We make transfer aids for care homes and home care, and sell them through dealers. Carers hurt their backs moving people who can sit but not stand, so we want a hugging sit-to-stand transfer robot: one carer rolls it up to the user, it holds them round the trunk, raises them and carries them to the next seat.

1. Users weigh up to 100 kg, are 1.4 to 1.8 m tall and can't step. Their feet travel with the machine, no more than 90 mm above the floor.
2. It raises the chest by at least 280 mm within 25 s. The trunk must end no flatter than 45° from level.
3. Working loads: 1,000 N under the feet, 1,000 N at the knees, 500 N under each armpit, 300 N at each end of a back restraint, and 200 N at each push handle.
4. It fits chests 250 to 350 mm wide. At its lowest, the trunk support stays 500 mm above the feet, to clear the thighs.
5. It passes a 700 mm doorway when rolling straight, is at most 1.2 m long, and weighs at most 50 kg.
6. It runs on a 24 V battery, with 40 transfers to a charge.
7. It meets ISO 10535, including 10° of tilt fore and aft with the user aboard and a proof load of 1.5 times the rating. It moves only while a button is held. Carer and user can both reach an emergency stop, and the user can be lowered without power.
8. It is used indoors and wiped with disinfectant daily. Moving parts must not trap fingers.
9. Dealers must be able to change a drive with hand tools.
10. We expect to sell 500 a year. Factory cost should stay under €2,000, tooling included.

# The design

**Where the user's weight goes**

The worst case has the whole 1,000 N on the two armpit supports while the back restraint pulls 600 N rearward. Distances run rearward from the front castor stems. The middle of the armpit pads is at 781 mm at pick-up, because the user is still on the seat. That load has to be brought further in between the wheels, as well as up.

**Lean first, then lift**

A lift arm alone is the simple layout. With a 269 mm arm turning 45° it raises the chest pad by only 212 mm, and leaves the armpits at 693 mm, still far back between the wheels. So the whole column also leans 25° away from the user. Together the two axes raise the pad by 325 mm and bring the armpits to about 320 mm, well inside the wheelbase.

A pad fixed to the arm would tip by 25 + 45 = 70°. A third actuator could correct that, but the cost limit rules it out. Two guide links under the arm make a four-bar linkage that takes back 30°, so the trunk ends 50° from level.

**A low plate on small rear wheels**

The feet stand on a 4 mm aluminium deck over two 40 x 30 mm steel rails, with a 3 mm rubber mat on top at 77 mm. The 125 mm castors used in front are 136 mm high and can't go under it. The rear ones are 50 mm twin wheels, 54 mm high, on steel tongues behind the plate's corners. At pick-up they carry about 89 kg of the user and a share of the machine, about 55 kg each against a rating of 100.

They sit at 880 mm. At 805 mm they would meet a closed-front armchair later and let the chest pad closer to the user, but this costs too much stability, as the check shows. With the proof load at the pad tips, each castor presses with about 870 N, up to 160 mm behind its rail. Bending and twist then put about 230 MPa on a tongue 10 mm thick, where 8 mm would reach yield. The rails bend under 870 N x 521 mm = 453 N m, about 240 MPa at their screw holes.

**Force on the two powered axes**

Each axis has a bought 24 V patient-lift actuator with a self-locking screw, safety nut, end stops and cable release.

- Lean: fully back, pads and belt ask up to about 930 N m, plus the weight of arm and holder (9 kg at about 0.45 m, 40 N m). The actuator gives 10 kN x 122 mm = 1,220 N m. Fully forward they ask about 680 N m, and 10 kN x 86 mm gives 860. With the load at the pad tips instead of mid-pad, the lean needs about 1,100 and 830 N m. Forward, that leaves only 4% for friction, so a longer lever or a stronger actuator must be worked out. The proof load there puts 1.5 x 830 N m / 86 mm = 14.5 kN on the locked screw, which the supplier must confirm.
- Lift: even with the full 491 mm from arm pivot to mid-pad as lever, 1,000 N asks 490 N m. The actuator gives 8 kN x 91 mm = 730 N m at the bottom and 600 at the top. It only pushes, so the holder comes down by its own weight.

The rods travel 46 mm at 5.1 mm/s and 68 mm at 6.4 mm/s, 20 s in all. The column turns on two 20 mm pins in dry composite bushes. At 5 kN a side they see 5,000 / (2 x 11.5 x 20) = 11 MPa.

**Holding chest and knees**

The side arms slide by hand and lock by index plungers, from 220 to 400 mm between the pads. In one shared beam the two sliders would meet in the middle, and each would keep only 45 mm inside when open. Two beams, one above the other, let them pass and keep 152 mm. Each armpit load twists its slider by 500 N x 185 mm = 92 N m, so the beams have 2.5 mm walls.

The knee pad slides 80 mm in two 22 x 4 mm tubes. At the post, each tube bends under 500 N x 345 mm = 173 N m, which gives 197 MPa in S355 steel. With its plunger pulled and the holder raised, the pad lifts out.

**Frame and skins at 500 a year**

This volume doesn't pay for press tools, so the frame is sawn tube, laser-cut plate and turned bosses in S355, welded and powder-coated. Bearing seats are reamed after welding, and shims take up the width between column and base. The deck, guide links and castor blocks are aluminium to save mass.

The large front cover, rear cover and footplate shell are vacuum-formed ABS, which needs only cheap tools, draft and generous radii. The head cover, lower cover and leg trims are injection-moulded. The head has ribs that forming can't give.

The lift arm's plates and the guide links are 6 mm thick and run in 8 mm slots, too narrow for a finger. Pads are foam under coated cloth that wipes clean.

**Power and leads**

Battery, controller, both actuators and all controls ride in the column, so no lead crosses a main joint. The pack is 25.2 V and 5 Ah. Even at the full 9 A both up and down, a transfer takes 40 s x 9 A = 0.1 Ah, so a charge gives 50.

Each handset button has two poles. One tells the controller the direction, and the other closes the line that alone pulls in the main relay. The stop button sits in the middle of the head, and its contacts break that line and the reversing relays' coils. One knob on the side panel pulls both actuators' release cables, and the user sinks against their descent brakes.

**Building and servicing it**

The base is completed first, with deck, shell, mat, rear castors, knee tubes, legs and front castors. The column is built on the bench with arm, links and actuators, then lowered between the posts, shimmed and pinned. Battery, board and panel follow, then covers and handles, and last the knee pad, chest holder and side arms.

The front cover comes off forward after four screws, past the control panel, with no lead on it. An actuator hangs on two pins with circlips, behind a rear cover with four screws. That cover goes on before the knee pad and the chest holder, so these come off first.

**Check against the brief**

1. Foot height: met, 77 mm. Fit for 1.4 to 1.8 m: to be tested with users.
2. Rise, time and trunk angle: met by calculation, with 325 mm, 20 s and 50°.
3. Loads: the lift's force and the knee tubes are met by calculation, the lean's only with the load at mid-pad. The deck is met: 1,000 N x 276 mm / 4 = 69 N m gives 80 MPa, against 240 in 6061-T6. At the handles, 200 N x 224 mm = 45 N m puts about 1.8 kN of shear on each of two M6 screws, or 90 MPa against about 370 in grade 8.8. The side arms and the belt's mounts are to be tested. The frame has no margin at its working loads, and misses the proof load until the posts are stronger. Its weak spots are the relief at each leg's bend and the heels of the posts. In 5 mm plate the relief would see an estimated 255 MPa, and 255 x 1.5 = 383 MPa at the proof load, past yield. The legs are therefore 6 mm plate, for 383 x 25/36 = 266 MPa. The heels are estimated to just reach yield if pads, belt and knee pad are all at their ratings at once, so the proof load takes them past it. Walls of 3 mm instead of 2 would make a post only 1.4 times as strong, not 1.5, and the 22 mm knee tubes inside leave no room for 4 mm. Deeper posts or gussets must be worked out, together with the rails under them.
4. Chest width: met, 220 to 400 mm between the pads and about 20 mm less at their upright horns. Thigh clearance: met, with 555 mm at the belt reel. A loose belt tongue would hang down to about 480 mm, so an ABS clip bonded to the reel holds it level, above the reel's underside. The instructions say that the carer puts it there before rolling up to the user.
5. Doorway: met, 617 mm over the front wheels rolling straight. With both castors turned outward, the pedals reach 800 mm. Length: met, 1,065 mm with the pedals to the front and the rear wheels to the back. Mass: estimated at 37 to 42 kg, to be weighed.
6. Battery: met by calculation with a new pack, 50 transfers. Ageing and the controller's standby draw must fit in the 1 Ah that 40 leave, which is to be measured.
7. Tilt: not shown either way. With the rear castors at 805 mm, backward tilt at pick-up would be 11.8° with the armpits at mid-pad, but below 10° behind 815 mm and about 6° near the pad tips. From 815 mm to the pad tips at 912 the load shifts the common centre of mass by 97 mm x 100 kg / 137 kg = 71 mm, so the castors sit 75 mm further back. As 75 mm is only 4 mm more than this estimate asks, backward tilt must be tested with the load at the pad tips. The chest must also be against its pad before lifting, and the instructions say so. A closed-front armchair stops the machine sooner, and it must be tried whether the chest still reaches its pad there. Forward is estimated at 10 to 13°, to be tested. First the centre of mass must be worked out from weighed parts, and the castors moved out at any end that falls short. Hold-to-run, stop and powerless lowering are provided. Whether the user reaches the stop at every height must be tried. The proof load is missed until the posts are stronger, and then to be tested, as is the lowering.
8. Cleaning: to be tested. Coated cloth, painted steel and ABS wipe clean, but the belt's webbing, the handles' foam grips and the knee and arm covers' hook-and-loop tape are harder to disinfect. Coated webbing, smooth grips and a wipeable closure have to replace them. Finger traps: to be tested with a probe.
9. Drive change: to be tested. Screws, pins and circlips all take hand tools, but the knee pad and chest holder must come off first, and the front cover too, to unplug the leads.
10. Cost: not costed; parts, labour and moulds must be priced. The guide links in place of a third drive, the hand-set arms, the formed covers and the frame without press tools serve it.

**Still open before release**

The model that follows doesn't have the stronger posts and rails yet. They hold up release, and so do the lean actuator's force, the parts that are hard to disinfect, the cost, and the trials with armchairs and of tilt, forward and backward at the pad tips.

design.py (build123d, millimetres) builds the pieces and their assembly, and ends with product, the parts list, where each made piece names the folder of its shop programs. Its other words: bodies: what moves as one, the first standing still; joins: how the copies of a body hold; joints: a tree, each at 0 in the pose drawn; stops: copies that meet at the end of a range; loops: pins that close a linkage; rolls: how it runs on the floor; cables: drawn only; order: each copy with the way it comes from, and how far; show: about six seconds of the product at work; along: threaded on before the wire is fixed; carries: the load of its use; yearly: how many are made in a year; spec: the ratings, loads, sizes and flows of such a product; drives: what moves each axis; tools: tool points with their payload. Part 1 of 4:

FILE: design.py
"""Hugging sit-to-stand transfer robot. x runs across, -y is the carer's side, y = 0 lies at the front castor stems.
A pair of numbers is (y, z) in the side view and (x, y) in plan; a third number is a corner radius."""
import functools
import math

from build123d import *


def step(point, length, angle):
    """The point that lies length away from point, at angle."""
    return (point[0] + length * math.cos(math.radians(angle)), point[1] + length * math.sin(math.radians(angle)))


def heading(a, b):
    return math.degrees(math.atan2(b[1] - a[1], b[0] - a[0]))


def tan(angle):
    return math.tan(math.radians(angle))


# Fits
PIN_PLAY, END_PLAY, WELD_GAP, LEAD_IN = 0.05, 0.5, 0.2, 0.5
MAIN_PIN, TILT_PIN, LINK_PIN = 20, 16, 12
BUSHES = {MAIN_PIN: (23, 11.5, 30, 1.5), TILT_PIN: (18, 12, 24, 1), LINK_PIN: (14, 7, 20, 1)}  # seat, length, flange, wall; ISO 3547
CIRCLIPS = {MAIN_PIN: (19, 1.2, 2.6, 4), LINK_PIN: (11.5, 1, 1.8, 3.3)}  # groove, thickness, back, lug; DIN 471
PIN_HEADS = {MAIN_PIN: (26, 4), LINK_PIN: (18, 3)}
PIN_TAIL, GRIP_PLAY = 5, {MAIN_PIN: 0.7, LINK_PIN: 0.5}  # shank beyond the grip; room before the circlip
CAP_CATCH = (25, 1.3)  # the step under a main pin's head, for its cap's bead
SHIM = (28, 2)  # outside, and the nominal pack: 0 to 4 thick, it takes up the width of the welded frames; DIN 988
CLEAR = {3: 3.4, 4: 4.5, 5: 5.5, 6: 6.6, 8: 9, 10: 11}
SINK_M5 = 11.2  # ISO 10642
SHUT_OFF = 4  # the lean of a moulding's open ends and notches, where cavity and core close on each other

# Base frame
RAIL_X, RAIL_W, RAIL_H, TUBE_WALL, TUBE_R = 138, 30, 40, 2, 4
RAIL_Y, DECK_BOLTS_Y, NUT_ACCESS = (186, 736), (375, 520, 665), 14
CROSS_Y, CROSS_W, CROSS_WALL = 378, 40, 2.5
TONGUE_T, TONGUE_W, TONGUE_IN, TONGUE_R = 10, 38, 34, 12  # slotted into a rail's end, it reaches out and back to a rear castor
DECK_Z, DECK_T = 70, 4
DECK_OUTLINE = [(56, 412, 12), (56, 334, 6), (228, 334, 30), (198, 736, 24)]
POST_FOOT, POST_LEAN, POST_W, POST_L = (225, DECK_Z), 22, 60, 212
POST_PIVOT = (173, -12)  # along the post, and across it toward the rear
POST_BOLTS = [(45, 0), (197, 17)]
POST_KNEE, SOCKET_PIN = 88, 6  # the knee tube's socket, along the post
POST_TRIM_SCREWS, RIVET_NUT_HOLE, RIVET_NUT_HEAD = [(64, -16), (132, 0)], 6, 1
BOSS_D, BOSS_COLLAR, SLEEVE_D, WELD_CHAMFER = 25, (30, 4), 16, 1.5
LUG_T, LUG_R = 8, 16  # every lug that an actuator's eye straddles


def on_post(along, across):
    return step(step(POST_FOOT, along, 90 + POST_LEAN), across, POST_LEAN)


# The three main axes, the guide links and the actuators' pins
LEAN_AT, LEAN_RANGE = on_post(*POST_PIVOT), (0, 25)
LIFT_AT, LIFT_RANGE = (290, 772), (0, 45)  # at its lowest the holder clears a seated user's thighs
TILT_AT = (558, 792)
LINK_FRONT, LINK_REAR, LINK_W = (320, 716), (585, 703), 26
LINK_GUARD = [(50, 39), (231, 63)]  # the upper edge of a link's fin, along and above it: less than 8 under the lift arm, it fills the gap from the head to behind the carrier's cheek at every height
LEAN_FOOT, LEAN_EYE = (366, 112), (190, 388)
LIFT_EYE, CRANK_AT = (176, 444), step(LIFT_AT, 92, -42)

# Legs
CHEEK_X, LEG_T, LEG_BEND_R, LEG_TOP = RAIL_X + RAIL_W / 2, 6, 10, 158
LEG_Y, LEG_TIP_R, LEG_HEEL, LEG_RELIEF = (7, 168), 30, 184, 8
RELIEF_EYE, RELIEF_LIP_R = 24, 3.5  # the bend's relief slot ends in a round eye, where the castor's load turns into the cheek
PIVOT_HOLE = 22  # the pivot pin passes wherever the leg's bolts let it sit
CHEEK_ARC, CHEEK_CORNER, CHEEK_FOOT = ((38, 246), (138, 294)), (222, 36), 94  # the corner as along and across the post
CASTOR_X, BLOCK_T, BLOCK_ANGLE, BLOCK_SCREWS = 262, 16, 134, (55, 85)  # the two screws, from the castor's stem
TRIM_WALL, TRIM_FOOT, TRIM_DRAFT, TRIM_EDGE = 3, 84, 1, 4.5
TRIM_X = CHEEK_X - RAIL_W - RIVET_NUT_HEAD - TRIM_WALL  # its face toward the column

# Footplate, as right halves
SHELL_WALL, SHELL_SKIRT, SHELL_DRAFT, SHELL_EDGE = 3, 36, 3, 8
SHELL_OUTLINE = [(208, 246, 50), (259, 314, 60), (216, 762, 35), (140, 768, 60), (100, 744, 60)]
SHELL_NOTCH = (44, 266)  # width and rear end of the way for rail and post
MAT_OUTLINE, MAT_GAP = [(43, 431, 18), (61, 355, 10), (180, 355, 40), (210, 402, 50), (189, 655, 50), (150, 698, 40)], 0.8
REAR_CASTOR_AT = (185, 880)  # behind the footplate's corners, so far back that a load at the arm pads' tips doesn't tip the robot
CASTOR_NOTCH_X, CASTOR_NOTCH_TOP = (114, 202), 66  # the way of a rear castor's tongue in the skirt

# Column skin: its front is an arc about a centre behind the robot
ARC_CENTRE, ARC_R = (928, 235), 914
SKIN_HALF, SKIN_DRAFT, SKIN_CROWN, SKIN_CORNER, SKIN_EDGE, SKIN_TOP = 110, 3, 7, 28, 16, 846
COVER_WALL, SEAM = 2.5, 1.5
HEM_Z, SEAM_Y = 367, 256
FRONT_HEM = ((60, HEM_Z), (111, 339), (152, 290))
FRONT_BACK = ((199, 510), (312, 656))
FRONT_SEAM = ((270, 724), (SEAM_Y, 800))
HEAD_HALF, HEAD_REAR = 117.7, (438, 724)  # half width at its lowest tip; the foot of its rear wall
HEAD_TOP = [(434, 824, 34), (320, SKIN_TOP + 2, 200)]
LOWER_INSET, LOWER_EDGE, LOWER_FOOT = COVER_WALL + 0.5, 12, 227
LOWER_RIM = [(108, 210), (149, 282), (149, 382)]
REAR_HALF, REAR_FOOT, REAR_SCREWS = 116, 258, (310, 590)  # the screws by their height
SPINE_ARC, SPINE_HALF, SPINE_DRAFT, SPINE_R = ((340, 250), (280, 470), (388, 690)), 40, 15, 24  # its foot stays a finger's 25 off the lean actuator
HEAD_RIB, HEAD_RIB_X, HEAD_RIB_Z, HEAD_RIB_ROOT, HEAD_DRAFT = 1.4, 62, 812, 0.8, 0.6  # under the head's top
SLOT_W, SLOT_HEAD_Y, SLOT_REAR_Y = 8, 314, 380  # the ways of the lift arm and guide links, too narrow for a finger
SLOT_MOULDED_Y = 416  # the head's slots are moulded so far, and routed down its rear wall
STOP_AT, STOP_HOLE, STOP_TRAVEL = (415, 803), 16.2, 4  # the stop button stands on the head between the handles, in reach from both sides and of the user
STOP_STEP, STOP_STEP_SLOPE, STOP_STEP_EDGE = (38, 390, 16), 25, 5  # its seat behind the head's crown: a front corner in plan, the walls' slope, the blends
HOLSTER_AT, HOLSTER_PITCH = (326, 738), 24  # on the head's far side, under the handle
FRONT_PILLARS, HEAD_PILLAR = [(17, 17.6), (15, 29.3)], (12, (326, 790))  # length, and angle on the arc or place
LOWER_POST, LOWER_POST_D, LOWER_POST_X = 20, 7.1, 80  # two standoffs under the tray hold the lower cover

# Control panel: it stands on the frame, in a notch of the white cover's far side that is open to the rear
PANEL_NOTCH = [(96, 488, 10), (310, 488, 0), (310, 630, 0), (150, 630, 10)]
PANEL_SCREWS = [(170, 504), (163, 614), (252, 619)]
CONTROLS_FROM, CONTROLS_PITCH, CONTROLS_WAY = (134, 514), 38, 50
JACK_AT, SWITCH_AT, PLUG_AT, RELEASE_AT = (step(CONTROLS_FROM, k * CONTROLS_PITCH, CONTROLS_WAY) for k in range(4))
JACK_HOLE, SWITCH_HOLE, PLUG_HOLE, RELEASE_HOLE, COLLAR_HOLE = 12.2, 20, 16.2, 12.2, 30
RELEASE_PULL = 15

# Column frame, all of it
PLATE_X, PLATE_T = 92, 4
PLATE_OUTLINE = [(42, 242, 10), (112, 242, 12), (126, 201, 20), (175, 201, 24), (175, 250, 18), (147, 253, 6), (147, 390, 400), (203, 536, 400), (306, 666, 60), (421, 728, 30), (421, 792, 24), (300, 808, 30), (242, 800, 40), (132, 640, 400), (58, 440, 400)]
PLATE_WINDOWS = [[(66, 276, 12), (120, 276, 12), (116, 372, 12), (74, 372, 12)], [(104, 452, 10), (138, 456, 10), (146, 482, 8), (112, 484, 8)],
                 [(186, 676, 10), (246, 634, 10), (296, 686, 12), (258, 738, 10), (232, 700, 20)], [(340, 744, 8), (366, 722, 6), (362, 780, 8), (340, 782, 8)]]
LEAD_WINDOW = 28  # for the backs of the panel's controls, and their leads
CROSS_TUBE_AT, CROSS_TUBE, HEAD_TUBE_AT, HEAD_TUBE = (131, 415), (38, 2), (218, 732), (25, 2)
HUB_D, LEAN_HUB_L, TILT_HUB_D = 30, 36, 26
LINK_BOSS_D, LINK_GRIP = 24, 28
GRUB_AT, GRUB_WAYS = 5.5, (-62, 205)  # a link boss's set screw: from the end away from the weld, and turned to the near edge of side plate and carrier cheek
SOCKET_D, SOCKET_BORE, SOCKET_X, SOCKET_SCREWS_X, SOCKET_SCREW_ANGLE = 34, 25.2, (78, 108), (85, 102), 197
SOCKET_FLAT = 15.8  # from the axis: the screws' heads seat on it, and it clocks the socket in the side plate
COVER_LUG = (12, 16)  # square bar, and its length
TRAY_T, TRAY_Y, TRAY_Z, TRAY_R = 1.5, (52, 98), (245, 446), 2
TRAY_WINDOWS = [[(60, 356, 10), (60, 416, 10)], [(54, 264, 10), (54, 306, 10)]]  # air for the backs of board and battery
BATTERY, BATTERY_EARS, BATTERY_WALL, CELL = (134, 42, 72), 154, 2, (18.4, 65)
BATTERY_LEADS = (12, 18)
CLIP_AT, CLIP_ON_TRAY, STOP_CLIP_AT, CLIP_IN_HEAD = (82, 478), (56, 432), (176, 650), (36, 748)
BOARD, BOARD_HOLES, BOARD_Z, BOARD_POST = (160, 100, 1.6), (150, 90), 386, 8
SOCKETS = {"battery": (49, -43), "lift motor": (-54, 37), "lean motor": (-12, 37), "lift Hall": (24, 40), "lean Hall": (44, 40), "stop": (72, 28), "switch": (72, 12), "handset": (72, -6), "charger": (72, -26)}  # on the board

# Handles: the corners of the right one's centre line
HANDLE_AT = (394, 763)
HANDLE_PATH = [(SOCKET_X[0], *HANDLE_AT), (190, *HANDLE_AT), (190, 252, 906), (84, 315, 987)]
HANDLE_D, HANDLE_WALL, HANDLE_R, GRIP_D, GRIP_FROM = 25, 2, 45, 34, 117
HANDLE_PLUG = (20.8, 32)  # welded in the tube's root, for the two screws

# Knee support; the pad's outlines are right halves, from the tube's axis
KNEE_D, KNEE_WALL, KNEE_R, KNEE_LEAN, KNEE_REACH = 22, 4, 45, 13, 122
KNEE_PAD_AT, KNEE_PAD_H, KNEE_TUBE_L, KNEE_TRAVEL, KNEE_PITCH = 262, 114, 274, 80, 20  # along the upright, from the tube's corner; the tubes end inside the pad at every height
KNEE_FRONT = [(48, 103, 25), (102, -21, 30), (164, -21, 60), (214, 1, 25), (258, 104, 0)]
KNEE_REAR = [(73, 137, 40), (110, 48, 14), (192, 48, 14), (226, 117, 0)]
KNEE_STEM, KNEE_STEM_Z = (13.5, 2.9), (-118, 104)  # pipe: two stems hang from the pad and slide inside the tubes
KNEE_PLUNGER_Z, KNEE_BOSS_X = -106, (7, 27.5)  # the lock on the far tube, below the pad; its boss's ends from the tube's axis
KNEE_LUG_W, KNEE_LUG_Y, KNEE_LUG_R = 64, 15, 14  # a lug holds each stem so far before the knee plate
KNEE_PLATE_T, KNEE_PLATE_R, KNEE_PLATE_Z = 3, 6, (44, 106)
KNEE_PLATE = [(57, 115), (99, KNEE_LUG_Y + KNEE_PLATE_T / 2), (201, KNEE_LUG_Y + KNEE_PLATE_T / 2), (239, 100)]  # its middle; the bridge springs to suit the tubes' spacing
KNEE_EDGE, KNEE_RISE = 6, 10  # top and bottom rise toward the user
KNEE_TIP_R, KNEE_FLAP = 8, 30  # the cover's rear band laps over the front one round each wing's tip
KNEE_TAPE, KNEE_PIPING, KNEE_STRIP = (20, 1), (3.5, 2), (54, 14)  # width and thickness of the hook-and-loop tape and of the piping; the strip over the tape's stitches on each wing
CLOTH = 1  # every pad's cover: wipe-clean coated cloth; the seam allowances inside are left out

# Lift arm and chest holder
ARM_X, ARM_T, ARM_R = 70, 6, (25, 19)  # inner face of the arm's plates and of the guide links
ARM_EDGE = 0.4  # the plates' edges are broken for the hand
CARRIER_X, CARRIER_T = 79, 4
CHEST_Y, BEAM_Z, BEAM_W, BEAM_WALL, BEAM_R, BEAM_HALF = 614, 797, 35, 2.5, 4, 135  # the wall bears a slider's twist at the open mouth
BEAM_AT = (CHEST_Y - BEAM_W / 2, BEAM_Z)
BEAMS_AT = [(BEAM_AT[0], BEAM_AT[1] - BEAM_W), BEAM_AT]  # the near arm has a beam of its own under the far one's, so that both sliders are long
CARRIER_OUTLINE = [(504, 718, 30), (538, 836, 8), (CHEST_Y, 822, 0), (CHEST_Y, 649, 0), (568, 649, 12)]  # its nose covers the end of the link's fin
BELT_BOLT = (586, 662)
CHEST_OUTLINE = [(36, 822, 90), (100, 868, 16), (100, 730, 120), (90, 644, 36), (0, 638, 600)]  # (x, z, radius)
CHEST_PLATE, CHEST_PLATE_T = [(88, 818, 8), (88, 654, 20)], 2
CHEST_WINDOW_X, CHEST_WINDOWS_Z = (12, 62), [(676, 734), (758, 802)]
CHEST_DEEP, CHEST_MID, CHEST_EDGE = 74, 50, 12
SLIDER_W, SLIDER_X, SIDE_TRAVEL, SIDE_PITCH = 25, (-95, 150), 90, 15  # 220 to 400 between the pads
SLIDE_BUSH_L, TAIL_GLIDE, SLIDE_PLAY = 50, (12, 20), 0.3  # acetal in the beam's mouth, and head and shank on the slider's tail
SLIDE_TIGHT, SEAM_FLUTE = 0.05, (16, 0.8)  # the fit of both in their tubes; radius and depth of the flute that clears a tube's inner weld seam
PLUNGER_X, STOP_PIN, STOP_PIN_L, INDEX_HOLE = 118, 5, 28, 6.5
PLUNGER_HOLE, OVERRUN = 12.5, 0.5  # a slide runs on past its last hole before it stops
PLUNGER_BOSS = (20, 16)  # diameter and height; M12 x 1.5 for the index plunger, whose nose passes the wall and locks the slide's bush
SIDE_ARM_X, CORE_T = 143, 6
CORE_OUTLINE = [(574, 738, 8), (680, 738, 3), (680, 821, 0), (574, 821, 8)]  # less the arm tube's seat
ARM_TUBE, ARM_BEND_R, ARM_TUBE_Z, ARM_TUBE_L, ARM_DROOP = (32, 1.5), 60, (767, 855), 235, 10  # it bears the armpit and rises into the horn
HORN_Y, HORN_R, HORN_Z, HORN_EDGE = 657, (43, 36), (712, 876), 18
HORN_SEAM, CUFF_R = 870, 1  # the round cap's seam; the root of the cover's cuff
HORN_TAB, HORN_KEEPER = (30, 827, 857), (34, 828, 840)  # width, foot and top of the tab that closes the cover, and of the strap across it
BOLSTER_OUTLINE, BOLSTER_W, BOLSTER_EDGE = [(650, 716, 0), (912, 688, 32), (912, 756, 32), (650, 820, 0)], 66, 28

# Bought units
WHEEL_D, WHEEL_W, CASTOR_W, CASTOR_TRAIL, CASTOR_NECK = 125, 21, 90, 38, 46
CASTOR_H, CASTOR_TURNS = LEG_TOP - LEG_T - BLOCK_T, (-15, 21)
LOW_WHEEL_D, LOW_WHEEL_W, LOW_CASTOR_W, LOW_TRAIL, LOW_CASTOR_H, LOW_STEM = 50, 16, 48, 16, 54, 10
LEAN_BUILD, LIFT_BUILD = (327, 46), (322, 70)  # installed length and stroke: each rod's own ends bound its axis
ACTUATOR_EYE, ACTUATOR_SLOT = 28, LUG_T + 0.5
ACTUATOR_TUBE, ACTUATOR_BOX, MOTOR, MOTOR_OFF = 40, (20, 65, 62), (54, 85), 52  # gearbox from, to, width
MOTOR_SCREWS, MOTOR_THREAD = [(-MOTOR_OFF, y, ACTUATOR_BOX[1]) for y in (-20, 20)], 10  # the motor's two M5 tie screws
PLUNGER_TRAVEL = 6


# ---------------------------------------------------------------- shapes that many pieces use
def upward(face):
    return face if face.normal_at().Z > 0 else -face


def rounded(corners):
    """A face from corners (u, v, radius)."""
    with BuildSketch() as shape:
        with BuildLine():
            Polyline([c[:2] for c in corners], close=True)
        make_face()
        for u, v, radius in corners:
            if radius:
                fillet(shape.vertices().sort_by_distance((u, v, 0))[0], radius)
    return upward(shape.face())


def square(centre, width, radius):
    return rounded([(centre[0] + u * width / 2, centre[1] + v * width / 2, radius) for u, v in ((-1, -1), (1, -1), (1, 1), (-1, 1))])


def round_eyes(eyes):
    """The face inside a band that runs anticlockwise round eyes (centre, radius)."""
    pairs = list(zip(eyes, eyes[1:] + eyes[:1]))
    ways = [heading(a, b) - math.degrees(math.acos((ra - rb) / math.dist(a, b))) for (a, ra), (b, rb) in pairs]
    with BuildSketch() as shape:
        with BuildLine():
            for ((a, ra), (b, rb)), way, onward in zip(pairs, ways, ways[1:] + ways[:1]):
                Line(step(a, ra, way), step(b, rb, way))
                CenterArc(b, rb, way, (onward - way) % 360)
        make_face()
    return upward(shape.face())


def flared(centre, radius, length):
    """A notch round centre, whose sides open toward +x by the shut-off's lean."""
    return round_eyes([(centre, radius), (step(centre, length, 0), radius + length * math.sin(math.radians(SHUT_OFF)))])


def grown(face, by):
    with BuildSketch() as shape:
        add(face)
        if by:
            offset(amount=by)
    return upward(shape.face())


def both_sides(half):
    return half + [(-c[0], *c[1:]) for c in reversed(half)]


def turns(line):
    """How far a line turns to the left at each of its inner corners."""
    return [(heading(b, c) - heading(a, b) + 180) % 360 - 180 for a, b, c in zip(line, line[1:], line[2:])]


def right_of(line, by):
    """The line that runs by to the right of a line of corners (u, v, radius)."""
    corners = [(*step(line[0], by, heading(*line[:2]) - 90), 0)]
    for before, point, turn in zip(line, line[1:], turns(line)):
        corners.append((*step(point, by / math.cos(math.radians(turn / 2)), heading(before, point) - 90 + turn / 2), point[2] + math.copysign(1, turn) * by))
    return corners + [(*step(line[-1], by, heading(*line[-2:]) - 90), 0)]


def side(x):
    """The side view's plane, at x."""
    return Plane.YZ.offset(x)


def slab(face):
    """A face of the side view, right through the column."""
    with BuildPart() as body:
        with BuildSketch(side(0)):
            add(face)
        extrude(amount=1.5 * SKIN_HALF, both=True)
    return body.part


def bore(at, along, d, depth):
    """A drill's way, from at."""
    return Solid.make_cylinder(d / 2, depth, Plane(at, z_dir=along))


def plate(outline, thickness, holes=(), windows=()):
    """A flat piece with round holes (centre, diameter) and windows."""
    with BuildPart() as flat:
        with BuildSketch():
            add(outline)
            for centre, d in holes:
                with Locations(centre):
                    Circle(d / 2, mode=Mode.SUBTRACT)
            for window in windows:
                add(window, mode=Mode.SUBTRACT)
        extrude(amount=thickness)
    return flat.part


def box_tube(w, h, wall, r, z0, z1):
    with BuildPart() as tube:
        with BuildSketch(Plane.XY.offset(z0)):
            RectangleRounded(w, h, r)
            RectangleRounded(w - 2 * wall, h - 2 * wall, r - wall, mode=Mode.SUBTRACT)
        extrude(amount=z1 - z0)
    return tube.part


def turned(profile):
    """A round piece about z, from its half section (radius, z)."""
    with BuildPart() as piece:
        with BuildSketch(Plane.XZ):
            with BuildLine():
                Polyline(profile, close=True)
            make_face()
        revolve(axis=Axis.Z)
    return piece.part


def ring(outside, inside, length, lead_in=0):
    """A sleeve from z = 0, with a lead-in at both mouths."""
    r = inside / 2
    mouths = [(r + lead_in, length), (r, length - lead_in), (r, lead_in), (r + lead_in, 0)] if lead_in else [(r, length), (r, 0)]
    return turned([(outside / 2, 0), (outside / 2, length), *mouths])


# ---------------------------------------------------------------- column covers
@functools.cache
def crescent(inset):
    """The column's crowned front and drafted sides, or what lies inset under them."""
    slope, deep, start = tan(SKIN_DRAFT), 330, 3
    front, half, axis = ARC_CENTRE[0] - ARC_R + inset, SKIN_HALF - inset * (1 - slope), Axis((0, *ARC_CENTRE), (-1, 0, 0))
    with BuildSketch(Plane.XY.offset(ARC_CENTRE[1])) as section:
        with BuildLine():
            crown = ThreePointArc((-half, front + SKIN_CROWN), (0, front), (half, front + SKIN_CROWN))
            Polyline(crown @ 1, *[(s * (half + deep * slope), front + SKIN_CROWN + deep) for s in (1, -1)], crown @ 0)
        make_face()
        fillet(section.vertices().group_by(Axis.Y)[0], SKIN_CORNER - inset)
    with BuildPart() as body:
        revolve(section.sketch.face().rotate(axis, -start), axis, 55 + start)
    return body.part


@functools.cache
def front_body(inset=0):
    with BuildPart() as body:
        add(crescent(inset))
        split(bisect_by=Plane.XY.offset(SKIN_TOP - inset), keep=Keep.BOTTOM)
        top = body.faces().sort_by(Axis.Z)[-1]
        fillet(top.edges().sort_by(Axis.Y)[:5], SKIN_EDGE - inset)
    return body.part


def on_skin(point, inset=0):
    """The place on the column's right side at point, with z pointing out of it."""
    depth, inward = ARC_R - math.dist(point, ARC_CENTRE), heading(point, ARC_CENTRE)
    x = SKIN_HALF - inset + (depth - SKIN_CROWN) * tan(SKIN_DRAFT)
    return Plane((x, *point), x_dir=(0, *step((0, 0), 1, inward + 90)), z_dir=(1, *step((0, 0), -tan(SKIN_DRAFT), inward))).location


def pillar_at(length, angle):
    """Where a pillar of that length on the side plate meets the inside of a cover."""
    hexagon = 4
    depth = (PLATE_X + PLATE_T + length - SKIN_HALF + COVER_WALL) / tan(SKIN_DRAFT) + SKIN_CROWN + hexagon
    return step(ARC_CENTRE, ARC_R - depth, 180 - angle)


FRONT_SCREWS = [pillar_at(*p) for p in FRONT_PILLARS]
LOWER_SEAT = TRAY_Z[0] + TRAY_T - LOWER_POST  # where a standoff's rim meets the lower cover's drafted floor
LOWER_SCREWS = [(s * LOWER_POST_X, ARC_CENTRE[0] - ARC_R + (LOWER_FOOT + COVER_WALL - LOWER_SEAT) / tan(SKIN_DRAFT) + LOWER_POST_D / 2) for s in (-1, 1)]
HOLSTER_SCREWS = [(HOLSTER_AT[0] + way * HOLSTER_PITCH / 2, HOLSTER_AT[1]) for way in (-1, 1)]
CONTROL_HOLES = [(JACK_AT, JACK_HOLE), (SWITCH_AT, SWITCH_HOLE), (PLUG_AT, PLUG_HOLE), (RELEASE_AT, RELEASE_HOLE), *((p, CLEAR[4]) for p in PANEL_SCREWS)]


def front_outline():
    """What the white cover takes of the column's side view."""
    with BuildSketch() as outline:
        with BuildLine():
            hem = ThreePointArc(*FRONT_HEM)
            back = ThreePointArc(hem @ 1, *FRONT_BACK)
            seam = ThreePointArc(back @ 1, *FRONT_SEAM)
            Polyline(seam @ 1, (SEAM_Y, SKIN_TOP + 20), (0, SKIN_TOP + 20), (0, HEM_Z), hem @ 0)
        make_face()
    return upward(outline.face())


def make_front_cover():
    with BuildPart() as cover:
        add(front_body())
        add(front_body(COVER_WALL), mode=Mode.SUBTRACT)
        add(slab(front_outline()), mode=Mode.INTERSECT)
        with BuildSketch(side(0)):
            add(rounded(PANEL_NOTCH))
        extrude(amount=1.5 * SKIN_HALF, mode=Mode.SUBTRACT)
        add([bore((-2 * SKIN_HALF, *p), (1, 0, 0), CLEAR[4], 4 * SKIN_HALF) for p in FRONT_SCREWS], mode=Mode.SUBTRACT)
    return cover.part


def make_control_panel():
    with BuildSketch() as outline:
        add(grown(rounded(PANEL_NOTCH), -SEAM))
        add(front_outline(), mode=Mode.INTERSECT)
        fillet(outline.vertices().sort_by(Axis.X)[-2:], 3)
    return plate(upward(outline.face()), COVER_WALL, CONTROL_HOLES)


def back_arc():
    """Centre and radius of the white cover's rear edge."""
    arc = Edge.make_three_point_arc(FRONT_HEM[-1], *FRONT_BACK)
    return (arc.arc_center.X, arc.arc_center.Y), arc.radius


def before_back(by=0):
    """All of the side view that lies before the column's rear edge and above the head's lower edge, or reaches so far past them."""
    (centre, radius), tip = back_arc(), FRONT_BACK[-1]
    far = step(tip, 200, heading(tip, HEAD_REAR))
    with BuildSketch() as outline:
        with BuildLine():
            back = ThreePointArc(step(centre, radius, 195), FRONT_HEM[-1], tip)
            Polyline(tip, far, (far[0], 900), (60, 900), (60, (back @ 0).Y), back @ 0)
        make_face()
        fillet(outline.vertices().sort_by_distance((*tip, 0))[0], 80)
    return grown(upward(outline.face()), by)


def head_half(z):
    return HEAD_HALF - (z - FRONT_BACK[-1][1]) * tan(SKIN_DRAFT)


def stop_step(inset):
    """The room round the stop button, open to the top and the rear."""
    with BuildPart() as room:
        with BuildSketch(Plane.XY.offset(STOP_AT[1] - inset)):
            add(grown(rounded(both_sides([STOP_STEP, (STOP_STEP[0], HEAD_REAR[0] + 40, STOP_STEP[2])])), inset * tan(45 - STOP_STEP_SLOPE / 2)))
        extrude(amount=SKIN_TOP - STOP_AT[1] + 10, taper=-STOP_STEP_SLOPE)
        fillet(room.faces().sort_by(Axis.Z)[0].edges(), STOP_STEP_EDGE + inset)
    return room.part


@functools.cache
def head_body(inset=0):
    low, high = 620, 880
    rear = step(HEAD_REAR, -(HEAD_REAR[1] - low) / math.sin(math.radians(heading(HEAD_REAR, HEAD_TOP[0]))), heading(HEAD_REAR, HEAD_TOP[0]))
    with BuildPart() as body:
        add(slab(grown(rounded([(200, low, 0), (*rear, 0), *HEAD_TOP, (200, SKIN_TOP, 0)]), -inset)))
        with BuildSketch(Plane.XZ):
            add(rounded(both_sides([(head_half(low - 10) - inset, low - 10, 0), (head_half(high) - inset, high, 0)])))
        extrude(amount=-500, mode=Mode.INTERSECT)
        fillet([e for e in body.edges() if abs(e.center().X) > 1 and e.center().Y > 210 and e.center().Z > low + 10], SKIN_EDGE - inset)
        add(stop_step(inset), mode=Mode.SUBTRACT)
        fillet(body.edges(Select.NEW), STOP_STEP_EDGE - inset)
    return body.part


HEAD_HOLES = [(HANDLE_AT, COLLAR_HOLE), (HEAD_PILLAR[1], CLEAR[4])]
SLOT_X = ARM_X + ARM_T / 2


def arm_slots(start, end=500):
    """The ways of the lift arm and the guide links, from y = start to the rear."""
    with BuildPart() as ways:
        with BuildSketch(Plane.XY.offset(SKIN_TOP + 10)):
            with Locations([(s * SLOT_X, (start + end) / 2) for s in (-1, 1)]):
                SlotOverall(end - start, SLOT_W, rotation=90)
        extrude(amount=-220)
    return ways.part


@functools.cache
def head_moulding():
    with BuildPart() as ribs:
        with BuildSketch(Plane.XY.offset(HEAD_RIB_Z)):
            with Locations([(s * HEAD_RIB_X, SEAM_Y + 12) for s in (-1, 1)]):
                Rectangle(HEAD_RIB, 200, align=(Align.CENTER, Align.MIN))
        extrude(amount=40, taper=-HEAD_DRAFT)
        add(head_body(COVER_WALL / 2), mode=Mode.INTERSECT)
    with BuildPart() as cover:
        add(head_body())
        add(head_body(COVER_WALL), mode=Mode.SUBTRACT)
        add(ribs.part)
        fillet(cover.edges(Select.NEW), HEAD_RIB_ROOT)
        with BuildSketch(side(0)):
            with BuildLine():
                seam = ThreePointArc(*[(y + SEAM, z) for y, z in (FRONT_BACK[-1], *FRONT_SEAM)])
                far = step((FRONT_BACK[-1][0] + SEAM, FRONT_BACK[-1][1]), 200, heading(FRONT_BACK[-1], HEAD_REAR))
                Polyline(seam @ 1, (SEAM_Y + SEAM, 900), (far[0], 900), far, seam @ 0)
            make_face()
        extrude(amount=1.5 * SKIN_HALF, both=True, mode=Mode.INTERSECT)
        add(arm_slots(SLOT_HEAD_Y, SLOT_MOULDED_Y), mode=Mode.SUBTRACT)
    return cover.part


def make_head_cover():
    with BuildPart() as cover:
        add(head_moulding())
        add(arm_slots(SLOT_HEAD_Y), mode=Mode.SUBTRACT)
        add([bore((-2 * SKIN_HALF, *p), (1, 0, 0), d, 4 * SKIN_HALF) for p, d in HEAD_HOLES], mode=Mode.SUBTRACT)
        add([bore((PLATE_X, *p), (1, 0, 0), CLEAR[4], 40) for p in HOLSTER_SCREWS], mode=Mode.SUBTRACT)
        add(bore((0, *STOP_AT), (0, 0, -1), STOP_HOLE, COVER_WALL), mode=Mode.SUBTRACT)
    return cover.part


@functools.cache
def lower_body(inset=0):
    floor = Plane((0, ARC_CENTRE[0] - ARC_R, LOWER_FOOT + inset), z_dir=(0, tan(SKIN_DRAFT), 1))
    with BuildPart() as body:
        add(crescent(LOWER_INSET + inset))
        split(bisect_by=floor, keep=Keep.TOP)
        fillet(body.faces().sort_by(Axis.Z)[0].edges().sort_by(Axis.Y)[:5], LOWER_EDGE - inset)
    return body.part


@functools.cache
def lower_moulding():
    with BuildPart() as cover:
        add(lower_body())
        add(lower_body(COVER_WALL), mode=Mode.SUBTRACT)
        add(slab(rounded([(*p, 0) for p in [(0, LOWER_RIM[0][1]), *LOWER_RIM, (0, LOWER_RIM[-1][1])]])), mode=Mode.INTERSECT)
    return cover.part


def make_lower_cover():
    with BuildPart() as cover:
        add(lower_moulding())
        add([bore((*p, LOWER_SEAT - 10), (0, 0, 1), CLEAR[4], 20) for p in LOWER_SCREWS], mode=Mode.SUBTRACT)
    return cover.part


@functools.cache
def rear_body(inset=0):
    """The apron behind the side plates, with the spine that houses the actuators."""
    arc = Edge.make_three_point_arc(*SPINE_ARC)
    centre, deep = (arc.arc_center.X, arc.arc_center.Y), 200
    crest, half, axis = centre[0] - arc.radius - inset, SPINE_HALF - inset * tan(45 - SPINE_DRAFT / 2), Axis((0, *centre), (-1, 0, 0))
    with BuildSketch(Plane.XY.offset(centre[1])) as section:
        add(rounded(both_sides([(half + deep * tan(SPINE_DRAFT), crest - deep, 0), (half, crest, SPINE_R - inset)])))
    with BuildPart() as body:
        add(slab(before_back(SEAM + COVER_WALL - inset)))
        revolve(section.sketch.face().rotate(axis, -42), axis, 107)
    return body.part


def on_apron(z, inset=0):
    """The point of the rear cover's outside at that height, and the way that it faces."""
    centre, radius = back_arc()
    angle = 180 - math.degrees(math.asin((z - centre[1]) / radius))
    return step(centre, radius - SEAM - COVER_WALL + inset, angle), angle - 180


REAR_SCREW_X = PLATE_X + PLATE_T + COVER_LUG[0] / 2 + WELD_GAP / 2


def make_rear_cover():
    with BuildPart() as cover:
        add(rear_body())
        add(rear_body(COVER_WALL), mode=Mode.SUBTRACT)
        with Locations((0, 100, REAR_FOOT)):
            Box(2 * REAR_HALF, HEAD_REAR[0] - 100, 500, align=(Align.CENTER, Align.MIN, Align.MIN), mode=Mode.INTERSECT)
        add(arm_slots(SLOT_REAR_Y), mode=Mode.SUBTRACT)
        for point, way in map(on_apron, REAR_SCREWS):
            add([bore((s * REAR_SCREW_X, *step(point, 2, way)), (0, *step((0, 0), -1, way)), CLEAR[4], 8) for s in (-1, 1)], mode=Mode.SUBTRACT)
    return cover.part


# ---------------------------------------------------------------- legs, trims and footplate
BEND_X, BEND_Z = CHEEK_X + LEG_T + LEG_BEND_R, LEG_TOP + LEG_BEND_R  # where the leg's bend ends and begins
BLOCK_HOLES = [step((CASTOR_X, 0), s, BLOCK_ANGLE) for s in BLOCK_SCREWS]
CHEEK_HOLES = [(LEAN_AT, PIVOT_HOLE), *((on_post(*b), CLEAR[10]) for b in POST_BOLTS)]


def beside_post(across, z):
    return on_post((z - on_post(0, across)[1]) / math.cos(math.radians(POST_LEAN)), across)


def cheek_outline(tail):
    """A cheek in side view: an arc in front, and behind it a tail with the given corners."""
    with BuildSketch() as outline:
        with BuildLine():
            arc = ThreePointArc((LEG_Y[0], BEND_Z), *CHEEK_ARC)
            Polyline(arc @ 1, on_post(*CHEEK_CORNER), *[c[:2] for c in tail], arc @ 0)
        make_face()
        for y, z, radius in [(*on_post(*CHEEK_CORNER), 20), *tail]:
            if radius:
                fillet(outline.vertices().sort_by_distance((y, z, 0))[0], radius)
    return upward(outline.face())


def leg_cheek():
    heel = LEG_Y[1] + LEG_RELIEF
    with BuildSketch() as cheek:
        add(cheek_outline([(*beside_post(CHEEK_CORNER[1], CHEEK_FOOT), 12), (heel, CHEEK_FOOT, 12), (heel, BEND_Z, 0)]))
        with Locations((LEG_Y[1] + RELIEF_EYE / 2, BEND_Z)):
            Circle(RELIEF_EYE / 2, mode=Mode.SUBTRACT)
        fillet(cheek.vertices().sort_by_distance((heel, BEND_Z - RELIEF_EYE / 2, 0))[0], RELIEF_LIP_R)
    return upward(cheek.face())


def leg_flat():
    """The leg beyond its bend, in plan."""
    tip, ends = (CASTOR_X, 0), [(BEND_X, LEG_Y[0]), (LEG_HEEL, LEG_Y[1])]
    touch = [step(tip, LEG_TIP_R, heading(tip, p) + way * math.degrees(math.acos(LEG_TIP_R / math.dist(tip, p)))) for p, way in zip(ends, (1, -1))]
    with BuildSketch() as outline:
        with BuildLine():
            ThreePointArc(touch[0], step(tip, LEG_TIP_R, -30), touch[1])
            Polyline(touch[1], ends[1], (BEND_X, LEG_Y[1]), ends[0], touch[0])
        make_face()
        fillet(outline.vertices().sort_by_distance((*ends[1], 0))[0], 8)
    return upward(outline.face())


@functools.cache
def make_right_leg():
    with BuildPart() as leg:
        add(plate(leg_cheek(), LEG_T, CHEEK_HOLES).moved(side(CHEEK_X).location))
        with BuildSketch(Plane.XZ.offset(-LEG_Y[1])):
            with Locations((BEND_X, BEND_Z)):
                Circle(LEG_BEND_R + LEG_T)
                Circle(LEG_BEND_R, mode=Mode.SUBTRACT)
                Rectangle(20, 20, align=Align.MAX, mode=Mode.INTERSECT)
        extrude(amount=LEG_Y[1] - LEG_Y[0])
        with BuildSketch(Plane.XY.offset(LEG_TOP)):
            add(leg_flat())
        extrude(amount=-LEG_T)
        with Locations([(*p, LEG_TOP) for p in BLOCK_HOLES]):
            CounterSinkHole(CLEAR[5] / 2, SINK_M5 / 2, LEG_T, 90)
    return leg.part


def mirrored(piece):
    with BuildPart() as twin:
        add(mirror(piece, Plane.YZ, mode=Mode.PRIVATE))
    return twin.part


def make_left_leg():
    return mirrored(make_right_leg())


def make_castor_block():
    return plate(round_eyes([((0, 0), CASTOR_NECK / 2), ((BLOCK_SCREWS[-1], 0), 9)]), BLOCK_T, [((0, 0), 12), *(((s, 0), 5) for s in BLOCK_SCREWS)])


@functools.cache
def trim_body(inset=0):
    across, low = CHEEK_CORNER[1], TRIM_FOOT - 20
    outline = cheek_outline([(*beside_post(across, low), 0), (*beside_post(-across, low), 0), (*beside_post(-across, BEND_Z), 8)])
    with BuildPart() as body:
        with BuildSketch(side(CHEEK_X)):
            add(grown(outline, -inset))
        extrude(amount=TRIM_X - CHEEK_X + inset, taper=TRIM_DRAFT)
        fillet(body.faces().sort_by(Axis.X)[0].edges(), TRIM_EDGE - inset)
    return body.part


TRIM_SOLE = Plane((CHEEK_X, 0, TRIM_FOOT), x_dir=(0, 1, 0), z_dir=(-tan(SHUT_OFF), 0, 1))
TRIM_LAND = TRIM_FOOT - (CHEEK_X - TRIM_X - TRIM_WALL / 2) * tan(SHUT_OFF)  # the height of a flat for the gate, half a wall wide


def trim_notch(length):
    """The knee tube's way through the trim's rear wall."""
    with BuildPart() as way:
        with BuildSketch(Plane((CHEEK_X, *on_post(POST_KNEE, 20)), x_dir=(1, 0, 0), z_dir=(0, *step((0, 0), 1, POST_LEAN)))):
            add(flared((-RAIL_W / 2, 0), KNEE_D / 2 + 1.5, RAIL_W))
        extrude(amount=length)
    return way.part


@functools.cache
def make_right_trim():
    with BuildPart() as trim:
        add(trim_body())
        add(trim_body(TRIM_WALL), mode=Mode.SUBTRACT)
        split(bisect_by=TRIM_SOLE)
        split(bisect_by=Plane.XY.offset(TRIM_LAND))
        with Locations(side(TRIM_X)):
            with Locations(LEAN_AT):
                Hole(BOSS_COLLAR[0] / 2 + 3, TRIM_WALL)
            with Locations([on_post(*p) for p in POST_TRIM_SCREWS]):
                Hole(CLEAR[4] / 2, TRIM_WALL)
        add(trim_notch(30), mode=Mode.SUBTRACT)
    return trim.part


def make_left_trim():
    return mirrored(make_right_trim())


SHELL_TOP = DECK_Z + DECK_T + SHELL_WALL
LUG_Y = (CROSS_Y - CROSS_W / 2 - 12, CROSS_Y + CROSS_W / 2 + 10)


def shell_body(inset=0, below=0):
    """The footplate's outer body, or the body inset under it, running on below the skirt."""
    with BuildPart() as body:
        with BuildSketch(Plane.XY.offset(SHELL_TOP - SHELL_SKIRT - below)):
            add(grown(rounded(both_sides(SHELL_OUTLINE)), below * tan(SHELL_DRAFT) - inset))
        extrude(amount=SHELL_SKIRT + below - inset, taper=SHELL_DRAFT)
        fillet(body.faces().sort_by(Axis.Z)[-1].edges(), SHELL_EDGE - inset)
    return body.part


def shell_openings():
    """For the mat, the actuator's lug, and the two rails with their posts."""
    half, (width, end) = LUG_T / 2 + 2, SHELL_NOTCH
    notches = [rounded([(x + u * width / 2, y, 6) for u, y in ((-1, 225), (1, 225), (1, end), (-1, end))]) for x in (-RAIL_X, RAIL_X)]
    return [grown(mat_outline(), MAT_GAP), rounded(both_sides([(half, LUG_Y[0] - 6, 5.5), (half, LUG_Y[1] + 5, 5.5)])), *notches]


def castor_notches():
    """In the rear skirt, from below."""
    (inner, outer), front, rear = CASTOR_NOTCH_X, RAIL_Y[1] - 5, REAR_CASTOR_AT[1]
    return [rounded([(s * x, y, 5) for x, y in ((inner, front), (outer, front), (outer, rear), (inner, rear))]) for s in (-1, 1)]


def make_footplate_shell():
    with BuildPart() as shell:
        add(shell_body())
        add(shell_body(SHELL_WALL), mode=Mode.SUBTRACT)
        with BuildSketch(Plane.XY.offset(SHELL_TOP)):
            add(shell_openings())
        extrude(amount=-SHELL_SKIRT, mode=Mode.SUBTRACT)
        with BuildSketch(Plane.XY.offset(CASTOR_NOTCH_TOP)):
            add(castor_notches())
        extrude(amount=-SHELL_SKIRT, mode=Mode.SUBTRACT)
    return shell.part


def mat_outline():
    return rounded(both_sides(MAT_OUTLINE))


def make_mat():
    return plate(mat_outline(), SHELL_WALL)


# ---------------------------------------------------------------- handles
SOCKET_SCREW_WAY = (0, *step((0, 0), 1, SOCKET_SCREW_ANGLE))


def along_handle(outside, inside, start):
    with BuildPart() as sleeve:
        with BuildLine() as path:
            FilletPolyline((start, *HANDLE_AT), *HANDLE_PATH[1:], radius=HANDLE_R)
        with BuildSketch(side(start)):
            with Locations(HANDLE_AT):
                Circle(outside / 2)
                Circle(inside / 2, mode=Mode.SUBTRACT)
        sweep(path=path.wire())
    return sleeve.part


@functools.cache
def make_right_handle():
    with BuildPart() as handle:
        add(along_handle(HANDLE_D, HANDLE_D - 2 * HANDLE_WALL, HANDLE_PATH[0][0]))
        add([bore((x, *HANDLE_AT), SOCKET_SCREW_WAY, CLEAR[6], HANDLE_D) for x in SOCKET_SCREWS_X], mode=Mode.SUBTRACT)
    return handle.part


def make_left_handle():
    return mirrored(make_right_handle())


@functools.cache
def make_right_grip():
    return along_handle(GRIP_D, HANDLE_D, GRIP_FROM)


def make_left_grip():
    return mirrored(make_right_grip())


# ---------------------------------------------------------------- knee support
KNEE_CORNER = on_post(POST_KNEE, KNEE_REACH)
KNEE_PATH = [on_post(POST_KNEE, -POST_W / 2 - 1), KNEE_CORNER, step(KNEE_CORNER, KNEE_TUBE_L, 90 - KNEE_LEAN)]
KNEE_INDEX = [KNEE_PLUNGER_Z + z for z in range(0, KNEE_TRAVEL + 1, KNEE_PITCH)]
KNEE_LUG_Z = KNEE_TUBE_L - KNEE_PAD_AT + KNEE_TRAVEL + OVERRUN  # at the lowest, the lugs stand on the tubes' mouths


def on_upright(length):
    return step(KNEE_CORNER, length, 90 - KNEE_LEAN)


KNEE_PIN_AT, KNEE_LOCK_AT = on_post(POST_KNEE, 0), on_upright(KNEE_PAD_AT + KNEE_PLUNGER_Z)


def make_knee_tube():
    with BuildPart() as tube:
        with BuildLine() as path:
            FilletPolyline([(0, *p) for p in KNEE_PATH], radius=KNEE_R)
        with BuildSketch(Plane((0, *KNEE_PATH[0]), z_dir=(0, *step((0, 0), 1, POST_LEAN)))):
            Circle(KNEE_D / 2)
            Circle(KNEE_D / 2 - KNEE_WALL, mode=Mode.SUBTRACT)
        sweep(path=path.wire())
        add(bore((-KNEE_D, *KNEE_PIN_AT), (1, 0, 0), SOCKET_PIN, 2 * KNEE_D), mode=Mode.SUBTRACT)
    return tube.part


def make_knee_lock_tube():
    with BuildPart() as tube:
        add(make_knee_tube())
        add(bore((0, *KNEE_LOCK_AT), (1, 0, 0), PLUNGER_HOLE, KNEE_D), mode=Mode.SUBTRACT)
    return tube.part


def make_knee_boss():
    """z = 0 on the axis of the tube that it saddles, which runs along y."""
    with BuildPart() as boss:
        with Locations((0, 0, KNEE_BOSS_X[0])):
            add(ring(PLUNGER_BOSS[0], 12, KNEE_BOSS_X[1] - KNEE_BOSS_X[0]))
        Cylinder(KNEE_D / 2, 2 * KNEE_D, rotation=(90, 0, 0), mode=Mode.SUBTRACT)
    return boss.part


def make_knee_stem():
    """The index holes face sideways, where the knees' push doesn't stress the pipe."""
    (d, wall), (low, high) = KNEE_STEM, KNEE_STEM_Z
    with BuildPart() as stem:
        with Locations((0, 0, low)):
            add(ring(d, d - 2 * wall, high - low))
        chamfer(stem.faces().sort_by(Axis.Z)[0].outer_wire().edges(), 2 * LEAD_IN)
        add([bore((0, 0, z), (1, 0, 0), INDEX_HOLE, d) for z in KNEE_INDEX], mode=Mode.SUBTRACT)
    return stem.part


def knee_lug_outline():
    corner = (KNEE_LUG_W / 2 - 2, KNEE_LUG_Y - 2)
    return round_eyes([((0, 0), KNEE_LUG_R), (corner, 2), ((-corner[0], corner[1]), 2)])


def make_knee_lug():
    return plate(knee_lug_outline(), LUG_T, [((0, 0), KNEE_STEM[0] + WELD_GAP)])


def knee_line():
    """The corners of the knee plate's middle, from its left tip to its right."""
    return [(-x, y) for x, y in KNEE_PLATE[::-1]] + KNEE_PLATE


def beside_knee_plate(by, past=0):
    """The line that runs by behind the knee plate's middle, and on past its tips."""
    line = knee_line()
    ends = [step(line[0], past, heading(line[1], line[0])), step(line[-1], past, heading(*line[-2:]))]
    return right_of([(*p, KNEE_PLATE_R + KNEE_PLATE_T / 2) for p in (ends[0], *line[1:-1], ends[1])], -by)


def make_knee_plate():
    with BuildPart() as bent:
        with BuildSketch(Plane.XY.offset(KNEE_PLATE_Z[0])):
            add(rounded(beside_knee_plate(-KNEE_PLATE_T / 2) + beside_knee_plate(KNEE_PLATE_T / 2)[::-1]))
        extrude(amount=KNEE_PLATE_Z[1] - KNEE_PLATE_Z[0])
    return bent.part


KNEE_OUTLINE = [*KNEE_FRONT[:-1], *((*tip[:2], KNEE_TIP_R) for tip in (KNEE_FRONT[-1], KNEE_REAR[-1])), *KNEE_REAR[-2::-1]]


def knee_outline(inset=0):
    return grown(rounded(both_sides(KNEE_OUTLINE)), -inset)


def knee_high(outline, high=KNEE_PAD_H):
    """An outline in plan, from the pad's bottom to that height."""
    with BuildPart() as body:
        with BuildSketch(Plane.XY.offset(-KNEE_PAD_H / 2)):
            add(outline)
        extrude(amount=2 * KNEE_PAD_H)
        for z, keep in ((0, Keep.TOP), (high, Keep.BOTTOM)):
            split(bisect_by=Plane((0, 0, z), z_dir=(0, -tan(KNEE_RISE), 1)), keep=keep)
    return body.part

def knee_tape(outer, inner):
    """A band round the pad's foot, between so many layers of tape under the cover."""
    wide, thick = KNEE_TAPE
    with BuildSketch() as band:
        add(knee_outline(outer * thick))
        add(knee_outline(inner * thick), mode=Mode.SUBTRACT)
    return knee_high(band.face(), wide)


def make_knee_loop_tape():  # sewn inside the hood's lower edge
    return knee_tape(0, 1)


def make_knee_hook_tape():  # sewn round the bottom panel
    return knee_tape(1, 2)


@functools.cache
def knee_pad_body():
    with BuildPart() as pad:
        add(knee_high(knee_outline()))
        fillet(pad.faces().sort_by(Axis.Z)[-1].edges(), KNEE_EDGE)
        add(knee_tape(-1, 2), mode=Mode.SUBTRACT)
    return pad.part


def behind_knee_seam():
    """All that lies behind the seam between facing and cushion, which runs along the knee plate's front."""
    seam = beside_knee_plate(-KNEE_PLATE_T / 2, 60)
    with BuildPart() as body:
        with BuildSketch(Plane.XY.offset(-80)):
            add(rounded(seam + [(seam[-1][0], 200, 0), (seam[0][0], 200, 0)]))
        extrude(amount=KNEE_PAD_H + 160)
    return body.part


def make_knee_cushion():
    with BuildPart() as cushion:
        add(knee_pad_body())
        add(behind_knee_seam(), mode=Mode.INTERSECT)
        add(make_knee_plate(), mode=Mode.SUBTRACT)
    return cushion.part


def knee_channels(length):
    """Blind channels take the tubes when the pad is lowered."""
    with BuildPart() as channels:
        with BuildSketch(Plane.XY.offset(KNEE_LUG_Z)):
            with Locations((RAIL_X, 0), (-RAIL_X, 0)):
                add(flared((0, 0), KNEE_D / 2 + 1, KNEE_D), rotation=90)
        extrude(amount=-length)
    return channels.part


def make_knee_facing():
    with BuildPart() as facing:
        add(knee_pad_body())
        add(behind_knee_seam(), mode=Mode.SUBTRACT)
        add(knee_channels(KNEE_PAD_H), mode=Mode.SUBTRACT)
        with BuildSketch(Plane.XY.offset(KNEE_LUG_Z)):
            with Locations((RAIL_X, 0), (-RAIL_X, 0)):
                add(grown(knee_lug_outline(), 1))
        extrude(amount=KNEE_STEM_Z[1] - KNEE_LUG_Z, mode=Mode.SUBTRACT)  # room for the lugs
    return facing.part


def knee_bands():
    """The inner faces of the cover's front and rear band, anticlockwise; the rear one ends in the two flaps."""
    wing, tip = KNEE_FRONT[-2:]
    way = heading(wing, tip)
    lapped = step(tip, CLOTH, way - 90)
    front = [*KNEE_FRONT[:-1], (*step(tip, -KNEE_TIP_R - 1, way), 0)]
    rear = [(*step(lapped, -KNEE_FLAP, way), 0), (*lapped, KNEE_TIP_R), *KNEE_OUTLINE[len(KNEE_FRONT):]]
    return both_sides(front)[len(front):] + front, both_sides(rear)


def knee_band(line):
    return knee_high(rounded(line + right_of(line, CLOTH)[::-1]))


def make_knee_cover_front():
    return knee_band(knee_bands()[0])


def make_knee_cover_rear():
    return knee_band(knee_bands()[1])


def on_knee_panel(line):
    """Corners in plan, as they lie in the plane of the cover's top or bottom."""
    return [(x, y / math.cos(math.radians(KNEE_RISE)), r) for x, y, r in line]


def knee_panel(holes=()):
    return plate(grown(rounded(on_knee_panel(both_sides(KNEE_OUTLINE))), CLOTH), CLOTH, holes)


def make_knee_cover_top():
    """With the two bands it is sewn into a closed hood, which is pulled over the foam."""
    return knee_panel()


def make_knee_cover_bottom():
    """It goes on over the stems and closes the hood by hook-and-loop tape."""
    return knee_panel([((x, 0), KNEE_D + 2) for x in (-RAIL_X, RAIL_X)])


def make_knee_piping():
    """In the seam along the top's front edge."""
    (wide, high), edge = KNEE_PIPING, on_knee_panel(knee_bands()[0])
    with BuildPart() as piping:
        with BuildSketch():
            add(rounded(right_of(edge, CLOTH) + right_of(edge, CLOTH - wide)[::-1]))
        extrude(amount=high)
        fillet(piping.faces().sort_by(Axis.Z)[-1].edges().filter_by(lambda e: e.length > wide + 0.1), 0.75 * high)
    return piping.part


def make_knee_cover_strip():
    long, high = KNEE_STRIP
    return plate(rounded(both_sides([(long / 2, -high / 2, 1), (long / 2, high / 2, 1)])), CLOTH)


# ---------------------------------------------------------------- chest cushion and arm pads
def chest_plate_outline():
    return rounded(both_sides(CHEST_PLATE))


def chest_outline(inset=0):
    return grown(rounded(list(dict.fromkeys(both_sides(CHEST_OUTLINE)))), -inset)


@functools.cache
def chest_body(inset=0):
    """x and y lie as the robot's x and z, with z pointing away from the user."""
    half, hollow = CHEST_OUTLINE[1][0], CHEST_DEEP - CHEST_MID
    radius = (half**2 + hollow**2) / (2 * hollow)
    with BuildPart() as pad:
        with BuildSketch(Plane.XY.offset(-CHEST_PLATE_T - CLOTH)):
            add(chest_outline(inset))
        extrude(amount=-CHEST_DEEP - 7)
        with Locations((0, BEAM_AT[1], -CHEST_MID - radius)):
            Cylinder(radius + inset, 400, rotation=(90, 0, 0), mode=Mode.SUBTRACT)
        fillet(pad.faces().sort_by(Axis.Z)[0].edges(), CHEST_EDGE - inset)
    return pad.part


def make_chest_cushion():
    return chest_body(CLOTH)


def make_chest_cover():
    with BuildPart() as cover:
        add(chest_body())
        add(chest_body(CLOTH), mode=Mode.SUBTRACT)
    return cover.part


def make_chest_cover_back():
    return plate(chest_outline(), CLOTH)


ARM_PATH = [(HORN_Y, ARM_TUBE_Z[1], 0), (HORN_Y, ARM_TUBE_Z[0], ARM_BEND_R), (*step((HORN_Y, ARM_TUBE_Z[0]), ARM_TUBE_L, -ARM_DROOP), 0)]
ARM_TUBE_PATH = [(y, z, CORE_T / 2) for y, z, _ in ARM_PATH]
ARM_TUBE_ENDS = [Plane(end, z_dir=Vector(end) - ARM_TUBE_PATH[1]).location for end in ARM_TUBE_PATH[::2]]


def core_outline(weld=0):
    seat = right_of(ARM_PATH, ARM_TUBE[0] / 2 - weld)
    with BuildSketch() as outline:
        add(rounded(CORE_OUTLINE))
        add(rounded([*seat, (seat[-1][0], seat[0][1], 0)]), mode=Mode.SUBTRACT)
    return upward(outline.face())


def make_arm_core(weld=0):
    """The near arm's slider takes the lower window, the far arm's the upper one."""
    return plate(core_outline(weld), CORE_T, windows=[square(at, SLIDER_W + WELD_GAP, 2.5) for at in BEAMS_AT])


def along_arm(inside):
    with BuildPart() as tube:
        with BuildLine() as path:
            FilletPolyline(ARM_TUBE_PATH, radius=ARM_BEND_R)
        with BuildSketch(ARM_TUBE_ENDS[0]):
            Circle(ARM_TUBE[0] / 2)
            if inside:
                Circle(inside / 2, mode=Mode.SUBTRACT)
        sweep(path=path.wire())
    return tube.part


def make_arm_tube():
    return along_arm(ARM_TUBE[0] - 2 * ARM_TUBE[1])


def make_arm_tube_plug():
    return round_plug(ARM_TUBE[0], ARM_TUBE[0] - 2 * ARM_TUBE[1])


@functools.cache
def arm_frame():
    """All that stands in an arm pad's mould."""
    with BuildPart() as frame:
        add(along_arm(0))
        add(make_arm_core(weld=1))
        with Locations(*ARM_TUBE_ENDS):
            add(make_arm_tube_plug())
    return frame.part


@functools.cache
def horn_body(inset=0):
    """x and y lie as the side view, z across the pad, as on its core."""
    with BuildPart() as horn:
        with Locations(Location((HORN_Y, HORN_Z[0] + inset, CORE_T / 2), (-90, 0, 0))):
            Cone(*(r - inset for r in HORN_R), HORN_Z[1] - HORN_Z[0] - 2 * inset, align=(Align.CENTER, Align.CENTER, Align.MIN))
        fillet(horn.edges().filter_by(GeomType.CIRCLE), HORN_EDGE - inset)
    return horn.part


@functools.cache
def arm_pad_body(inset=0):
    with BuildPart() as pad:
        with BuildSketch(Plane.XY.offset(CORE_T / 2)):
            add(grown(rounded(BOLSTER_OUTLINE), -inset))
        extrude(amount=BOLSTER_W / 2 - inset, both=True)
        fillet([e for e in pad.edges() if abs(e.center().Z) > CORE_T and e.center().X > BOLSTER_OUTLINE[0][0] + 2], BOLSTER_EDGE - inset)
        add(horn_body(inset))
    return pad.part


@functools.cache
def arm_cover_body(inset=0):
    """The pad, and a cuff round the core where it leaves the horn."""
    (front, low, _), (_, high, _) = CORE_OUTLINE[0], CORE_OUTLINE[-1]
    with BuildPart() as body:
        add(arm_pad_body(inset))
        with BuildSketch(side(front)):
            with Locations(((low + high) / 2, CORE_T / 2)):
                SlotCenterToCenter(high - low, CORE_T + 2 * (CLOTH - inset))
        extrude(amount=HORN_Y - front)
        fillet([e for e in body.edges(Select.NEW) if e.center().X > CHEST_Y], CUFF_R + inset)
    return body.part


def make_arm_pad():
    with BuildPart() as pad:
        add(arm_pad_body(CLOTH))
        add(arm_frame(), mode=Mode.SUBTRACT)
    return pad.part


@functools.cache
def make_arm_cover():
    """One side of an arm's cover; the two meet in a seam down the horn's front and round the bolster."""
    with BuildPart() as half:
        add(arm_cover_body())
        add(arm_cover_body(CLOTH), mode=Mode.SUBTRACT)
        with Locations((CHEST_Y + 0.5, HORN_SEAM, CORE_T / 2)):
            Box(400, 300, BOLSTER_W, align=(Align.MIN, Align.MAX, Align.MIN), mode=Mode.INTERSECT)
    return half.part


def make_arm_cover_twin():
    with BuildPart() as half:
        add(mirror(make_arm_cover(), Plane.XY.offset(CORE_T / 2), mode=Mode.PRIVATE))
    return half.part


def make_horn_cap():
    with BuildPart() as cap:
        add(horn_body())
        add(horn_body(CLOTH), mode=Mode.SUBTRACT)
        split(bisect_by=Plane((0, HORN_SEAM, 0), z_dir=(0, 1, 0)))
    return cap.part


def horn_patch(size, layer):
    wide, low, high = size
    with BuildPart() as patch:
        add(horn_body(-layer * CLOTH))
        add(horn_body((1 - layer) * CLOTH), mode=Mode.SUBTRACT)
        with Locations((HORN_Y, low, CORE_T / 2)):
            Box(HORN_R[0], high - low, wide, align=(Align.MAX, Align.MIN, Align.CENTER), mode=Mode.INTERSECT)
    return patch.part


def make_horn_tab():
    """Sewn to one side of the cover, it holds the other by hook-and-loop tape."""
    return horn_patch(HORN_TAB, 1)


def make_horn_keeper():
    return horn_patch(HORN_KEEPER, 2)


# ---------------------------------------------------------------- base frame
TONGUE_UP = LOW_CASTOR_H + TONGUE_T / 2 - DECK_Z + RAIL_H / 2  # above the rail's middle
